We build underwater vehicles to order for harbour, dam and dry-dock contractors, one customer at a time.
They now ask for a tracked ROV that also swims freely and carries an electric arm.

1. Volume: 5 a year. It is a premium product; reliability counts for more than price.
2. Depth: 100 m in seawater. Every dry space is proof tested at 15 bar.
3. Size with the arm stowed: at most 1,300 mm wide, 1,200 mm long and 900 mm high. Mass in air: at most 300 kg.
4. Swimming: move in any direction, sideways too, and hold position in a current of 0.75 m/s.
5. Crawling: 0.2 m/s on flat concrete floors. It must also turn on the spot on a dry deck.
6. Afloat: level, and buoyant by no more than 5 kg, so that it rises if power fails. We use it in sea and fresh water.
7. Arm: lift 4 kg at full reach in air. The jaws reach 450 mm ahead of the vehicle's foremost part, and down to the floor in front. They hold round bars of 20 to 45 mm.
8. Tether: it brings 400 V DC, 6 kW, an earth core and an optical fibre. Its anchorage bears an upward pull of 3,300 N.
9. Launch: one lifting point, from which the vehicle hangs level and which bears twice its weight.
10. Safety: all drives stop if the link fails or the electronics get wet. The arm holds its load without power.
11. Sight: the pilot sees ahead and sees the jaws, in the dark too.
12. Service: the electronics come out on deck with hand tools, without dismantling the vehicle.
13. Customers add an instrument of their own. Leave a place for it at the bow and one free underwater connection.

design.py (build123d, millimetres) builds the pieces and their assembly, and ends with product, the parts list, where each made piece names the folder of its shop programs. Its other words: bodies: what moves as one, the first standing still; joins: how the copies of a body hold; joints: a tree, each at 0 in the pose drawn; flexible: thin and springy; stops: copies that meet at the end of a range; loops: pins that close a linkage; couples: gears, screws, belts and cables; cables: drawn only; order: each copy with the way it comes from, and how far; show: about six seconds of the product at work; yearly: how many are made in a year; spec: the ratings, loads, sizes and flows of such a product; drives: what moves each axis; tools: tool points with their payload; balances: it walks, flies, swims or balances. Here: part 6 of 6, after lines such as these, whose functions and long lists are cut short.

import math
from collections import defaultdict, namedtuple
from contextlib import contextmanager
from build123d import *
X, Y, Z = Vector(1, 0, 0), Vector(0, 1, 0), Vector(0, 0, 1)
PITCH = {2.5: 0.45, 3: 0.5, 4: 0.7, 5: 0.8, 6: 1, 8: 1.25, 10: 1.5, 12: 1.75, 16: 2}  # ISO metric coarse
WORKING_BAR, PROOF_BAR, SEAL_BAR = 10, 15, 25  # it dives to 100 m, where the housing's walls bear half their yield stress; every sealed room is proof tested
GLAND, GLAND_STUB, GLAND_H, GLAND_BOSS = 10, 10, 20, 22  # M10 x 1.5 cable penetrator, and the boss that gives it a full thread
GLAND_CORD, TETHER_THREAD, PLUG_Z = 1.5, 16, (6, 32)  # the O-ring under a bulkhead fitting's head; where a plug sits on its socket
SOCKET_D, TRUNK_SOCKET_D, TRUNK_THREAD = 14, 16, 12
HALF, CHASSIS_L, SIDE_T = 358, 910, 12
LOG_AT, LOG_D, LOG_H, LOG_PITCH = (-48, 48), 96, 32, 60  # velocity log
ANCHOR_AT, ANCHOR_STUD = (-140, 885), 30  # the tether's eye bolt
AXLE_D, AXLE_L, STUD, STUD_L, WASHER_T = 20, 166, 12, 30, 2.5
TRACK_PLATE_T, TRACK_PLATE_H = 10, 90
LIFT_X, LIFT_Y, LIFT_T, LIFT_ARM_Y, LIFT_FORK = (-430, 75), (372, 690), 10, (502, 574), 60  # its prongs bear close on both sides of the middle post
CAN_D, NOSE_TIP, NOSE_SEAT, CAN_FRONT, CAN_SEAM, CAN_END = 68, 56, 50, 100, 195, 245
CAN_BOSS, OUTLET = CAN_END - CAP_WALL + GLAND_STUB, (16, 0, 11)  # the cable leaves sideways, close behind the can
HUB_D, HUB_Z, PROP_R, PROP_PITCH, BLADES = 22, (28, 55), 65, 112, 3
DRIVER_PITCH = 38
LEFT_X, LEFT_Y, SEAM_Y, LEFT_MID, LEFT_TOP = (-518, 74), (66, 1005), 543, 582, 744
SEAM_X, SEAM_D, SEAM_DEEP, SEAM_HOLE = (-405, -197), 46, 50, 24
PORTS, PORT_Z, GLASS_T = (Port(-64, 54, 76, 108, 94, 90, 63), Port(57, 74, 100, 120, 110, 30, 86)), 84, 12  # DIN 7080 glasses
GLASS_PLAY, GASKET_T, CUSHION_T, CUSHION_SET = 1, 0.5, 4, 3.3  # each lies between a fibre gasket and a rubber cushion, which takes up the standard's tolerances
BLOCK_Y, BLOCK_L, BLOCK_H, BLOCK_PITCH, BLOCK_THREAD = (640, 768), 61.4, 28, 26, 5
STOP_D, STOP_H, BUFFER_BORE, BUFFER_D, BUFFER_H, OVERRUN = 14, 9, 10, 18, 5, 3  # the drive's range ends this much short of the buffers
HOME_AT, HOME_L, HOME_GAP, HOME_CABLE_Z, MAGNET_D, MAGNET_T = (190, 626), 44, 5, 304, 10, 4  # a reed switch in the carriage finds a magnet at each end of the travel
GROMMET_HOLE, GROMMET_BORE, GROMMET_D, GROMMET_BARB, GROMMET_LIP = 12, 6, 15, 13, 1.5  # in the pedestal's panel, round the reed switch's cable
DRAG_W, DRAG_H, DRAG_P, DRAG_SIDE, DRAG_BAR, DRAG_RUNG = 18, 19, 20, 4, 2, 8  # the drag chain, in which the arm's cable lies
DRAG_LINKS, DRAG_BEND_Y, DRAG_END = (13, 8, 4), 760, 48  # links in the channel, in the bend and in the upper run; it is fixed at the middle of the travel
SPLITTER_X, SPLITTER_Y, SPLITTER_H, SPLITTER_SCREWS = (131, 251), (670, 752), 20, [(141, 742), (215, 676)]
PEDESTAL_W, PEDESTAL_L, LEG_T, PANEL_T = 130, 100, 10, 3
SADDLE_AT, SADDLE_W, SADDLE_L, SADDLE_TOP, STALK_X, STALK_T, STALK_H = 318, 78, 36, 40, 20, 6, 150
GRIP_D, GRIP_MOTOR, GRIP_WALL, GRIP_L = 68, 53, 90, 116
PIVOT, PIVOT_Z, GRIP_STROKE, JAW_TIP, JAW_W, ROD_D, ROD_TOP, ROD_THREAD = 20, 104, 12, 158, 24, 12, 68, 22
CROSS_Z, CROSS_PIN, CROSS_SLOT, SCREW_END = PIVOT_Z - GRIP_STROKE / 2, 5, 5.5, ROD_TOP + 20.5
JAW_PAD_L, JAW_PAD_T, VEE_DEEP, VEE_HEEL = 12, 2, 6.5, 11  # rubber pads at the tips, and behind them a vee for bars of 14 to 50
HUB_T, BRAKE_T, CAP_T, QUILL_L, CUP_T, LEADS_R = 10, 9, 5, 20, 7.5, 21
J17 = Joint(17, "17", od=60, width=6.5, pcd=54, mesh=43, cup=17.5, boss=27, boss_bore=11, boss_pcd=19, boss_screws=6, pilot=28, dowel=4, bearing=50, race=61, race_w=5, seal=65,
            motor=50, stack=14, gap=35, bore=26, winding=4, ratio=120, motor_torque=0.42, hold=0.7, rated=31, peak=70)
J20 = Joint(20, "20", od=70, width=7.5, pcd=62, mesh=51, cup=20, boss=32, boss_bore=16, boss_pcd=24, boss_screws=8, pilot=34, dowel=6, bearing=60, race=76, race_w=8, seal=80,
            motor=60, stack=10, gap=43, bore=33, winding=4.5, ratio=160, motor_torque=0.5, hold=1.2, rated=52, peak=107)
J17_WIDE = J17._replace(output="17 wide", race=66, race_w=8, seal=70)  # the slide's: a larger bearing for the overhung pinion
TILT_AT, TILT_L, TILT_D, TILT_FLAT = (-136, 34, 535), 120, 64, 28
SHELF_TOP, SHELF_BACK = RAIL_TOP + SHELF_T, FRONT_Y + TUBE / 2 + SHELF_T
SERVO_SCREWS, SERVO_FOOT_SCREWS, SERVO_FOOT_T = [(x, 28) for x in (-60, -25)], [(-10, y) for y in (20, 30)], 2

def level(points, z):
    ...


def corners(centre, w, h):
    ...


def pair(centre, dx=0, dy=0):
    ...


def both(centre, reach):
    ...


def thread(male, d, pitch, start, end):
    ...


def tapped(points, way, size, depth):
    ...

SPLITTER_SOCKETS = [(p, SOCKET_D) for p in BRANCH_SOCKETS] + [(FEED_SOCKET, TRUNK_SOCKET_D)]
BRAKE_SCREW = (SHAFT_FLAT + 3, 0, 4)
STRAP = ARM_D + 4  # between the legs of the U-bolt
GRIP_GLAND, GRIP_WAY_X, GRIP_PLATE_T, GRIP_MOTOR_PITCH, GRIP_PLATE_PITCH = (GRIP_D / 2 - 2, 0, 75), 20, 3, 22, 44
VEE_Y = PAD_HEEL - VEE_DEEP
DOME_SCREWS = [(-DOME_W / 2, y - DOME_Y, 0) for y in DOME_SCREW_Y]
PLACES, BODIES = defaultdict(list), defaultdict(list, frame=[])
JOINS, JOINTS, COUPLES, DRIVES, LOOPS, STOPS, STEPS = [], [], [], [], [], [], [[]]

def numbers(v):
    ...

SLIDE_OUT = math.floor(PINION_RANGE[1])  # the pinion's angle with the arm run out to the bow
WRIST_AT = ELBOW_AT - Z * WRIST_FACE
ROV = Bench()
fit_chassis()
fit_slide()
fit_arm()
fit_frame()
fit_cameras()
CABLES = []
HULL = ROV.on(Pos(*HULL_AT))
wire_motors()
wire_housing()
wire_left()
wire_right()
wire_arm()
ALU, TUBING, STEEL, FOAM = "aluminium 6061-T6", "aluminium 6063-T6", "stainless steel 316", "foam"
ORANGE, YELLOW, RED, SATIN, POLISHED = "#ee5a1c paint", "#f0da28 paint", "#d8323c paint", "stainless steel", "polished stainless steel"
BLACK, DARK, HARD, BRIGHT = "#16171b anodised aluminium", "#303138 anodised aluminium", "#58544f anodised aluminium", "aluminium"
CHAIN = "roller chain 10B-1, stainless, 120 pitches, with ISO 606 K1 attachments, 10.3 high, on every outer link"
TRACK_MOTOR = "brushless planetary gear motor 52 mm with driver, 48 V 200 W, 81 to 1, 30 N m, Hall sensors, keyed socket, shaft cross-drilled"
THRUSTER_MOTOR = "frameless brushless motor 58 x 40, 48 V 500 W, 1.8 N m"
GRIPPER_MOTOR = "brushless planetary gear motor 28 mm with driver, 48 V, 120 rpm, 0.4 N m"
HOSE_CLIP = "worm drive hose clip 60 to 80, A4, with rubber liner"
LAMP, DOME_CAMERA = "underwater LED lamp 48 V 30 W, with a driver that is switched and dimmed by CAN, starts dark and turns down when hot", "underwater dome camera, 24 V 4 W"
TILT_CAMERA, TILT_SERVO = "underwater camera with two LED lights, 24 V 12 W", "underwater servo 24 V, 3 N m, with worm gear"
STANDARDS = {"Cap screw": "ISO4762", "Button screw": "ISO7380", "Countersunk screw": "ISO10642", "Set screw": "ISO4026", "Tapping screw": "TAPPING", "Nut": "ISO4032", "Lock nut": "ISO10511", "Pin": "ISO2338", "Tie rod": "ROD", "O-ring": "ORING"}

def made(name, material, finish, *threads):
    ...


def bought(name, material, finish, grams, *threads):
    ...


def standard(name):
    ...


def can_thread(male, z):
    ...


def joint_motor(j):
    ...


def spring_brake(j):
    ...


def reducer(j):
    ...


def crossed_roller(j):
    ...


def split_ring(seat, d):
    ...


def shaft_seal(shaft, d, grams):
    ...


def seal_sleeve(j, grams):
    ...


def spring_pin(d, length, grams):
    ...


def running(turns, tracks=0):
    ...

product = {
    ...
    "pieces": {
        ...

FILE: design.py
        "Lifting plate": made("Lifting plate", STEEL, "#17181b paint", *tapped([(x, SEAM_Y, 0) for x in SEAM_X], Z, 8, LIFT_T)),
        "Roller axle": made("Roller axle", STEEL, SATIN, thread(True, STUD, PITCH[STUD], (0, 0, 2 - SIDE_T), (0, 0, -STUD_L)), thread(True, STUD, PITCH[STUD], (0, 0, AXLE_L + TRACK_PLATE_T - 1), (0, 0, AXLE_L + STUD_L))),
        "Idler axle": made("Idler axle", STEEL, SATIN, thread(True, STUD, PITCH[STUD], (0, 0, 2 - SIDE_T), (0, 0, -STUD_L)), thread(True, STUD, PITCH[STUD], (0, 0, AXLE_L + TRACK_PLATE_T - 1), (0, 0, AXLE_L + STUD_L))),
        "Right propeller": made("Right propeller", STEEL, POLISHED),
        "Left propeller": made("Left propeller", STEEL, POLISHED),
        "Bullet nut": made("Bullet nut", STEEL, POLISHED, *tapped([(0, 0, HUB_Z[0])], -Z, 8, 14)),
        "Thruster nose": made("Thruster nose", STEEL, POLISHED, can_thread(True, CAN_FRONT)),
        "Thruster can": made("Thruster can", STEEL, POLISHED, can_thread(False, CAN_FRONT)),
        "Thruster cap": made("Thruster cap", STEEL, POLISHED, *tapped([(0, 0, CAN_BOSS)], -Z, GLAND, GLAND_STUB)),
        "Propeller shaft": made("Propeller shaft", STEEL, "chrome", thread(True, 8, PITCH[8], (0, 0, HUB_Z[0] - 1.5), (0, 0, 16))),
        "Lead screw": made("Lead screw", "phosphor bronze", "bronze", thread(True, 6, PITCH[6], (0, 0, ROD_TOP + 1.5), (0, 0, SCREW_END))),
        "Push rod": made("Push rod", STEEL, POLISHED, *tapped([(0, 0, ROD_TOP)], Z, 6, ROD_THREAD)),
        "Pinion": made("Pinion", "phosphor bronze", "bronze"),
        "Road roller": made("Road roller", "acetal (POM)", "black plastic"),
        "Rod bush": made("Rod bush", "acetal (POM)", "black plastic"),
        "Jaw": made("Jaw", ALU, DARK),
        "Duct": made("Duct", "PA12", "#202126 plastic"),
        "Pinion guard": made("Pinion guard", "PA12", "#202126 plastic"),
        "Loom clamp": made("Loom clamp", "PA12", "#202126 plastic"),
        "Trunk clamp": made("Trunk clamp", "PA12", "#202126 plastic"),
        "Top camera bracket": made("Top camera bracket", "PA12", "#ff9a1c plastic"),
        "Fuse board": made("Fuse board", "FR4", "green"),
        "Control board": made("Control board", "FR4", "green"),
        "Output hub 17 wide": made("Output hub 17 wide", ALU, DARK),
        "Stalk foot": made("Stalk foot", ALU, BRIGHT),
        "Recess cover": made("Recess cover", ALU, BLACK),
        "Bearing 6000 inner ring": {"bought": "BEARING 6000"},
        "Bearing 6000 outer ring": {"bought": "BEARING 6000"},
        "Bearing 6005 inner ring": {"bought": "BEARING 6005"},
        "Bearing 6005 outer ring": {"bought": "BEARING 6005"},
        "Bearing 688 inner ring": {"bought": "BEARING 688"},
        "Bearing 688 outer ring": {"bought": "BEARING 688"},
        "Bearing 6801 inner ring": {"bought": "BEARING 6801"},
        "Bearing 6801 outer ring": {"bought": "BEARING 6801"},
        "Washer M12": {"bought": "ISO7089 M12", "material": STEEL, "finish": SATIN},
        "Encoder magnet": {"bought": "MAGNET 4x2"},
        "Washer 6x18": bought("large washer M6, 18 x 1.6, A4", STEEL, SATIN, 2.8),
        "Washer 6x28": bought("large washer M6, 28 x 2, A4", STEEL, SATIN, 9.3),
        "Washer 8x24": bought("large washer M8, 24 x 2, A4", STEEL, SATIN, 6.4),
        "Washer 8x40": bought("large washer M8, 40 x 3, A4", STEEL, SATIN, 28.8),
        "Standoff M5x80": bought("male-female hexagon standoff M5 x 80 + 6", "brass", "nickel", 34, thread(True, 5, PITCH[5], (0, 0, 0), (0, 0, -6)), *tapped([(0, 0, 80)], -Z, 5, 10)),
        "Standoff M3x8": bought("male-female hexagon standoff M3 x 8 + 6", "brass", "nickel", 1.8, thread(True, 3, PITCH[3], (0, 0, 0), (0, 0, -6)), *tapped([(0, 0, 8)], -Z, 3, 6.5)),
        "Penetrator": bought("potted cable penetrator M10, 30 bar", "aluminium", BLACK, 11, thread(True, GLAND, PITCH[GLAND], (0, 0, 0), (0, 0, -GLAND_STUB))),
        "Elbow penetrator": bought("potted cable penetrator M10 with swivelling elbow, stainless like the thrusters' cans, 30 bar", STEEL, SATIN, 32, thread(True, GLAND, PITCH[GLAND], (0, 0, 0), (0, 0, -GLAND_STUB))),
        "Bulkhead socket": bought("wet-mate bulkhead connector M10, keyed, 6 contacts, 15 A, 30 bar", STEEL, SATIN, 22, thread(True, GLAND, PITCH[GLAND], (0, 0, 0), (0, 0, -GLAND_STUB)), thread(True, SOCKET_D, 1, (0, 0, PLUG_Z[0]), (0, 0, 16))),
        "Cable plug": bought("wet-mate cable plug with locking sleeve and moulded strain relief, keyed, 6 contacts, 15 A", "polyurethane", "black rubber", 9, thread(False, SOCKET_D, 1, (0, 0, PLUG_Z[0]), (0, 0, 16.5))),
        "Trunk socket": bought("wet-mate bulkhead connector M12, keyed, 12 contacts: two of 15 A, and ten for CAN, enable and Ethernet, 30 bar", STEEL, SATIN, 30, thread(True, TRUNK_THREAD, PITCH[TRUNK_THREAD], (0, 0, 0), (0, 0, -GLAND_STUB)),
                               thread(True, TRUNK_SOCKET_D, 1, (0, 0, PLUG_Z[0]), (0, 0, 16))),
        "Trunk plug": bought("wet-mate cable plug with locking sleeve and moulded strain relief, keyed, 12 contacts, 15 A", "polyurethane", "black rubber", 11, thread(False, TRUNK_SOCKET_D, 1, (0, 0, PLUG_Z[0]), (0, 0, 16.5))),
        "Blank plug": bought("blank plug with locking sleeve for a wet-mate bulkhead connector M10, 6 contacts, 30 bar", "polyurethane", "black rubber", 1.6, thread(False, SOCKET_D, 1, (0, 0, PLUG_Z[0]), (0, 0, 16.5))),
        "Driver plug": bought("keyed low-profile plug, two contacts of 15 A and three for CAN and enable", "pa66", "white plastic", 0.7),
        "Tether connector": bought("wet-mate bulkhead connector M16, two poles and earth, 600 V 20 A, 30 bar", STEEL, SATIN, 150, thread(True, TETHER_THREAD, PITCH[TETHER_THREAD], (0, 0, 0), (0, 0, -GLAND_STUB))),
        "Fibre connector": bought("fibre optic bulkhead connector M10, 30 bar", STEEL, SATIN, 45, thread(True, GLAND, PITCH[GLAND], (0, 0, 0), (0, 0, -GLAND_STUB))),
        "Depth sensor": bought("pressure sensor M10, reads to 14 bar, bears 30 bar", STEEL, SATIN, 30, thread(True, GLAND, PITCH[GLAND], (0, 0, 0), (0, 0, -GLAND_STUB))),
        "Vent plug": bought("vacuum test and vent plug M10, 30 bar", STEEL, SATIN, 20, thread(True, GLAND, PITCH[GLAND], (0, 0, 0), (0, 0, -GLAND_STUB))),
        "Earth terminal": bought("insulated earth ring terminal for M5 and 2.5 mm2", "copper, tinned", "tin", 0.85),
        "Leak probe": bought("self-adhesive leak sensor probe", "plastic", "blue plastic", 1),
        "Spring pin 3x20": spring_pin(3, 20, 0.7),
        "Spring pin 3.5x12": spring_pin(3.5, 12, 0.55),
        "Spring pin 5x30": spring_pin(5, 30, 2.8),
        "Spring pin 6x30": spring_pin(6, 30, 4),
        "Spring pin 8x40": spring_pin(8, 40, 9),
        "Thrust washer": bought("ptfe washer M5, 5.3 x 10 x 1", "ptfe", "white plastic", 0.12),
        "Cable tie": {**bought("cable tie 4.8 x 300, nylon, 220 N", "pa66", "black plastic", 2), "flexible": True},
        "Velocity log": bought("Doppler velocity log, 24 V 5 W", "plastic", "#2b2e3a plastic", 420, *tapped(level(pair((0, 0), LOG_PITCH), 0), -Z, 5, 9)),
        "Anode": bought("zinc disc anode 60 x 14", "zinc", "zinc", 230),
        "Trim weight": bought("lead ballast weight 1 kg, vinyl coated, with two holes for M6", "lead", "black plastic", 1000),
        "Eye bolt": bought(f"long-shank eye bolt M12 x {ANCHOR_STUD}, 340 kg, stainless A4", STEEL, SATIN, 178, thread(True, 12, PITCH[12], (0, 0, 0), (0, 0, -ANCHOR_STUD))),
        "Shackle": bought("screw pin bow shackle 13 mm, 2 t", "steel", RED, 230, thread(False, 16, 2, (0, 0, -10), (0, 0, -24))),
        "Shackle pin": bought("shackle screw pin M16, 2 t", "steel", RED, 95, thread(True, 16, 2, (0, 0, -9), (0, 0, -25))),
        "Chain": bought(CHAIN, STEEL, SATIN, 2250),
        "Flanged bush": bought("flanged plain bush 20 x 23 x 16.5, flange 30, plastic", "acetal (POM)", "grey plastic", 3.1),
        "Track motor": bought(TRACK_MOTOR, "steel", "black steel", 1500),
        "Track motor shaft": bought(TRACK_MOTOR, "steel", "steel", 90),
        "Drive seal": shaft_seal(25, 40, 14),
        "Propeller seal": shaft_seal(10, 22, 5),
        "Joint seal 17": shaft_seal(J17.track, J17.seal, 20),
        "Joint seal 17 wide": shaft_seal(J17.track, J17_WIDE.seal, 28),
        "Joint seal 20": shaft_seal(J20.track, J20.seal, 33),
        "Seal sleeve 17": seal_sleeve(J17, 2.8),
        "Seal sleeve 20": seal_sleeve(J20, 3.3),
        "Hull seal": bought("O-ring cord 3 mm, nbr, spliced to a ring of 1765", "rubber NBR", "black rubber", 16),
        "Thruster stator": bought(THRUSTER_MOTOR, "laminated silicon steel and copper", "copper", 520),
        "Thruster rotor": bought(THRUSTER_MOTOR, "steel with neodymium magnets", "nickel", 240),
        "Thruster driver": bought("brushless motor driver 48 V 30 A, CAN, with enable, temperature and leak inputs", "FR4", "green", 22),
        "Joint driver": bought("servo driver 48 V 10 A, CAN, with multi-turn absolute magnetic encoder, home input, leak sensor and brake output", "FR4", "green", 12),
        "Joint stator 17": bought(joint_motor(J17), "laminated silicon steel and copper", "copper", 112),
        "Joint rotor 17": bought(joint_motor(J17), "steel with neodymium magnets", "nickel", 49),
        "Circular spline 17": bought(reducer(J17), "alloy steel", "steel", 80),
        "Flexspline 17": bought(reducer(J17), "alloy steel", "steel", 36),
        "Wave generator 17": bought(reducer(J17), "alloy steel", "steel", 55, *tapped([J17.set_screw], -X, 3, 4)),
        "Crossed roller 17 inner ring": bought(crossed_roller(J17), "bearing steel", "steel", 17),
        "Retaining ring 17": split_ring("shaft", J17.bearing),
        "Crossed roller 17 outer ring": bought(crossed_roller(J17), "bearing steel", "steel", 19),
        "Bore ring 17": split_ring("bore", J17.race),
        "Crossed roller 17 wide inner ring": bought(crossed_roller(J17_WIDE), "bearing steel", "steel", 38),
        "Crossed roller 17 wide outer ring": bought(crossed_roller(J17_WIDE), "bearing steel", "steel", 44),
        "Bore ring 17 wide": split_ring("bore", J17_WIDE.race),
        "Brake 17": bought(spring_brake(J17), "steel", "black steel", 132, *tapped(level(pair((0, 0), DRIVER_PITCH), BRAKE_T), -Z, 2.5, 6)),
        "Brake hub 17": bought(spring_brake(J17), "steel", "steel", 6, *tapped([(6.95, 0, BRAKE_SCREW[2])], -X, 3, 3)),
        "Encoder rod 17": bought("ground stainless rod 3 h9, cut to length", STEEL, SATIN, 4),
        "Joint stator 20": bought(joint_motor(J20), "laminated silicon steel and copper", "copper", 138),
        "Joint rotor 20": bought(joint_motor(J20), "steel with neodymium magnets", "nickel", 54),
        "Circular spline 20": bought(reducer(J20), "alloy steel", "steel", 130),
        "Flexspline 20": bought(reducer(J20), "alloy steel", "steel", 56),
        "Wave generator 20": bought(reducer(J20), "alloy steel", "steel", 84, *tapped([J20.set_screw], -X, 3, 4)),
        "Crossed roller 20 inner ring": bought(crossed_roller(J20), "bearing steel", "steel", 44),
        "Retaining ring 20": split_ring("shaft", J20.bearing),
        "Crossed roller 20 outer ring": bought(crossed_roller(J20), "bearing steel", "steel", 50),
        "Bore ring 20": split_ring("bore", J20.race),
        "Brake 20": bought(spring_brake(J20), "steel", "black steel", 185, *tapped(level(pair((0, 0), DRIVER_PITCH), BRAKE_T), -Z, 2.5, 6)),
        "Brake hub 20": bought(spring_brake(J20), "steel", "steel", 6, *tapped([(6.95, 0, BRAKE_SCREW[2])], -X, 3, 3)),
        "Encoder rod 20": bought("ground stainless rod 3 h9, cut to length", STEEL, SATIN, 4),
        "Guide rail": bought("profile rail 15, stainless, black chromed, 750 long", "stainless steel", "#3b3b40 chrome", 1080),
        "Guide block": bought("profile rail carriage 15, stainless, 11.4 kN", "stainless steel", "black steel", 180, *tapped(level(corners((0, 0), BLOCK_PITCH, BLOCK_PITCH), BLOCK_H), -Z, 4, BLOCK_THREAD)),
        "Rail buffer": bought(f"rubber buffer ring {BUFFER_BORE} x {BUFFER_D} x {BUFFER_H}, nbr, 80 Shore", "rubber NBR", "black rubber", 1.1),
        "Grommet": bought(f"push-in cable grommet {GROMMET_BORE} for a hole of {GROMMET_HOLE} in sheet of {PANEL_T}, nbr", "rubber NBR", "black rubber", 0.7),
        "Home switch": bought("potted reed switch in a threaded barrel M8, 30 bar, 24 V 0.1 A", STEEL, SATIN, 12, thread(True, 8, PITCH[8], (0, 0, HOME_L), (0, 0, 0))),
        "Home magnet": bought("neodymium magnet 10 x 4, sealed in epoxy", "neodymium", "black plastic", 2.2),
        "Jaw pad": bought(f"rubber strip {JAW_PAD_L} x {JAW_PAD_T}, nbr, 70 Shore, cut to length", "rubber NBR", "black rubber", 0.7),
        "Band clamp": bought(HOSE_CLIP, STEEL, POLISHED, 35),
        "Band clamp liner": bought(HOSE_CLIP, "rubber EPDM", "black rubber", 9),
        "Tube cap": bought("end plug for 25 x 2 square tube, head 30, polyethylene", "polyethylene", "#6b6d72 plastic", 6),
        "U-bolt": bought("U-bolt M4 for 60 mm tube, A4", STEEL, SATIN, 20, *(thread(True, 4, PITCH[4], (0, y, SADDLE_TOP - 8), (0, y, SADDLE_TOP + 8)) for y in both(0, STRAP / 2))),
        "Arm camera": bought("underwater camera 42 mm with band mount, 48 V 3 W", "aluminium", BLACK, 190),
        "Arm camera band": bought("underwater camera 42 mm with band mount, 48 V 3 W", "aluminium", BRIGHT, 25),
        "Gripper motor": bought(GRIPPER_MOTOR, "steel", "steel", 130, *tapped(level(pair((0, 0), dy=GRIP_MOTOR_PITCH), GRIP_MOTOR), -Z, 3, 6)),
        "Gripper motor shaft": bought(GRIPPER_MOTOR, "steel", "steel", 2.4),
        "Converter": bought("DC-DC converter 400 V to 48 V, 3 kW, isolated, with input fuse, conduction cooled", "aluminium", BRIGHT, 2300),
        "Shunt regulator": bought("braking shunt regulator for 48 V, on at 52 V, with a resistor of 3.3 ohm, 16 A and 800 W for 1 s, conduction cooled", "aluminium", BRIGHT, 380),
        "CAN hub": bought("CAN hub with eight isolated ports that bear 60 V and shut off when faulty, 48 V 3 W", "aluminium", "#30507c paint", 220),
        "Fibre switch": bought("Ethernet switch with ten ports, a fibre port and a CAN gateway, 48 V 7 W", "aluminium", "#30507c paint", 260),
        "Attitude sensor": bought("attitude and heading sensor, 5 V 1 W", "aluminium", RED, 60),
        "Laser scanner": bought("laser line projector, 48 V 8 W", "aluminium", BLACK, 650),
        "Main camera": bought("zoom block camera, 48 V 6 W", "aluminium", BLACK, 720),
        "Small window": bought(f"toughened borosilicate sight glass DIN 7080, {PORTS[0].glass} x {GLASS_T}", "glass", "clear", 83),
        "Large window": bought(f"toughened borosilicate sight glass DIN 7080, {PORTS[1].glass} x {GLASS_T}", "glass", "clear", 155),
        "Small window gasket": bought(f"flat gasket {PORTS[0].opening - 4} x {PORTS[0].opening + 1} x {GASKET_T}, aramid fibre", "fibre", "green", 0.35),
        "Large window gasket": bought(f"flat gasket {PORTS[1].opening - 4} x {PORTS[1].opening + 1} x {GASKET_T}, aramid fibre", "fibre", "green", 0.5),
        "Small window cushion": bought(f"flat gasket {PORTS[0].opening + 1} x {PORTS[0].glass} x {CUSHION_T}, nbr, 60 Shore", "rubber NBR", "black rubber", 3.6),
        "Large window cushion": bought(f"flat gasket {PORTS[1].opening + 1} x {PORTS[1].glass} x {CUSHION_T}, nbr, 60 Shore", "rubber NBR", "black rubber", 6.8),
        "Lamp": bought(LAMP, "aluminium", BLACK, 230),
        "Lamp LEDs": bought(LAMP, "ceramic", "#f1e868 plastic", 3),
        "Lamp glass": bought(LAMP, "glass", "clear", 4),
        "Lamp screw heads": bought(LAMP, STEEL, SATIN, 1.6),
        "Tilt camera": bought(TILT_CAMERA, "aluminium", BLACK, 620, *tapped([(TILT_L / 2 + 3.5, 0, 15)], -Z, 4, 10)),
        "Tilt camera glass": bought(TILT_CAMERA, "glass", "clear", 6),
        "Tilt camera lights": bought(TILT_CAMERA, "ceramic", "#f1e868 plastic", 2),
        "Tilt camera screw heads": bought(TILT_CAMERA, STEEL, SATIN, 5.4),
        "Tilt servo": bought(TILT_SERVO, "aluminium", BRIGHT, 220, *tapped([Vector(x, y, SHELF_TOP) - Vector(TILT_AT) for x, y in SERVO_SCREWS], Z, 4, 9)),
        "Tilt servo shaft": bought(TILT_SERVO, STEEL, SATIN, 14),
        "Dome camera": bought(DOME_CAMERA, "aluminium", BLACK, 640, *tapped(DOME_SCREWS, X, 5, 9)),
        "Dome": bought(DOME_CAMERA, "acrylic", "clear", 12),
        "Dome camera screw heads": bought(DOME_CAMERA, STEEL, SATIN, 1.8),
        "Top camera": bought("underwater survey camera, 24 V 4 W", "plastic", "#1d1f26 plastic", 300, *tapped([(0, 0, 0)], -X, 6, 12)),
        "Cable splice": bought("resin cable splice 22 x 36", "polyurethane", "black rubber", 14),
        "Cable splitter": bought("potted junction box with nine wet-mate sockets, one to eight, 48 V 15 A, CAN, enable and Ethernet, 30 bar", "polyurethane", "black rubber", 340,
                                 *(thread(True, d, 1, (*p, SPLITTER_H + PLUG_Z[0]), (*p, SPLITTER_H + 16)) for p, d in SPLITTER_SOCKETS)),
        **{name: bought(f"drag chain {DRAG_W} x {DRAG_H}, pitch {DRAG_P}, radius 50, {sum(DRAG_LINKS)} links that open, with end brackets", "pa66", "black plastic", grams) for name, grams in (("Drag chain", 95), ("Towed drag chain", 25))},
        "Beacon": bought("acoustic positioning beacon, 24 V 3 W", "plastic", "black plastic", 280),
        **{name: standard(name) for name in PLACES if name.rsplit(" ", 1)[0] in STANDARDS},
    },
    "bodies": dict(BODIES),
    "joins": JOINS,
    "joints": JOINTS,
    "stops": STOPS,
    "loops": LOOPS,
    "couples": COUPLES,
    "drives": DRIVES,
    "tools": [{"on": "Gripper body-1", "at": numbers(WRIST_AT - Z * (PIVOT_Z + VEE_Y)), "payload_kg": 4}],
    "balances": True,  # it swims
    # Supply: the tether brings 400 V DC, 16 A, and a fibre. The stop button and an insulation monitor on the surface open its contactor. Its earth core is bolted to the housing's floor.
    # 48 V, 62 A, from the left converter through the left fuse board: four thruster drivers (15 A fuses), the track motor (10 A), the lamp (2 A), the control board (3 A).
    # 48 V, 62 A, from the right converter through the right fuse board: four thruster drivers, the track motor, the lamp, and the arm's trunk (15 A). A strap joins the two boards' 0 V.
    #   A shunt regulator on each rail takes 16 A at 52 V; the drivers are set to brake with 2.5 A each, and the arm's with 3 A together. Four thrusters at full speed hold 52 J.
    #   The splitter on the carriage feeds the five servo drivers, each with its motor, brake and encoder, the gripper motor and the arm camera, and passes the reed switch to the slide's driver.
    #   Each thruster, track and lamp, the tilt servo and the arm have a port of their own on a CAN hub, so a flooded cable silences only itself. The trunk carries the arm camera's Ethernet too.
    # 24 V, 3 A, from the control board, with a resetting fuse in each way: dome, tilt and top cameras, beacon, velocity log and the customer's socket (1 A), which go to the switch by Ethernet, and the tilt servo, on CAN.
    # 5 V, made from the 48 V and so untouched by a short in the sea: enable line, attitude sensor. 3.3 V: microcontroller, CAN, depth and leak sensors.
    # 48 V from the control board's inlet: fibre switch, CAN hubs, main camera and laser scanner.
    # A driver runs only while its enable core is high and its CAN commands keep coming. The line loops through both fuse boards' plugs and is read back; it drops when the link fails, the housing leaks,
    #   the control board loses power or either plug comes off. Each way has a diode and 2.2 kilohms, so a core that is shorted to 0 or 48 V leaves the others as they are.
    "cables": CABLES,
    "order": STEPS[0],
    "show": [
        {"light": True, "seconds": 0.3},
        {"move": {**running(3, 360), "camera tilt": 30, "upper arm": 5}, "seconds": 1.2, "steady": True},
        {"move": {**running(6, 720), "pinion": SLIDE_OUT, "camera tilt": -15}, "seconds": 1.5},
        {"move": {**running(8, 720), "upper arm": 20, "elbow": 45, "shoulder yaw": 10, "wrist": 80, "grip": 4320}, "seconds": 1.2},
        {"move": {**running(10, 720), "upper arm": -29, "elbow": 29, "shoulder yaw": 0}, "seconds": 1.2},
        {"move": {**running(11, 720), "grip": 600}, "seconds": 0.6},
        {"move": {**running(14, 720), "upper arm": 50, "elbow": 60, "wrist": 0}, "seconds": 1.3},
    ],
    # Working depth 100 m, proof 150 m: the housing's flat walls set it. Every seal, window and fitting is rated for more.
    "spec": {"grams": 263000, "volts": 400, "watts": 6000, "ip": 68, "depth_m": 10 * WORKING_BAR, "proof_bar": PROOF_BAR, "loads": [{"on": "Eye bolt-1", "newtons": 3300, "way": [0, 0, 1]}]},
}
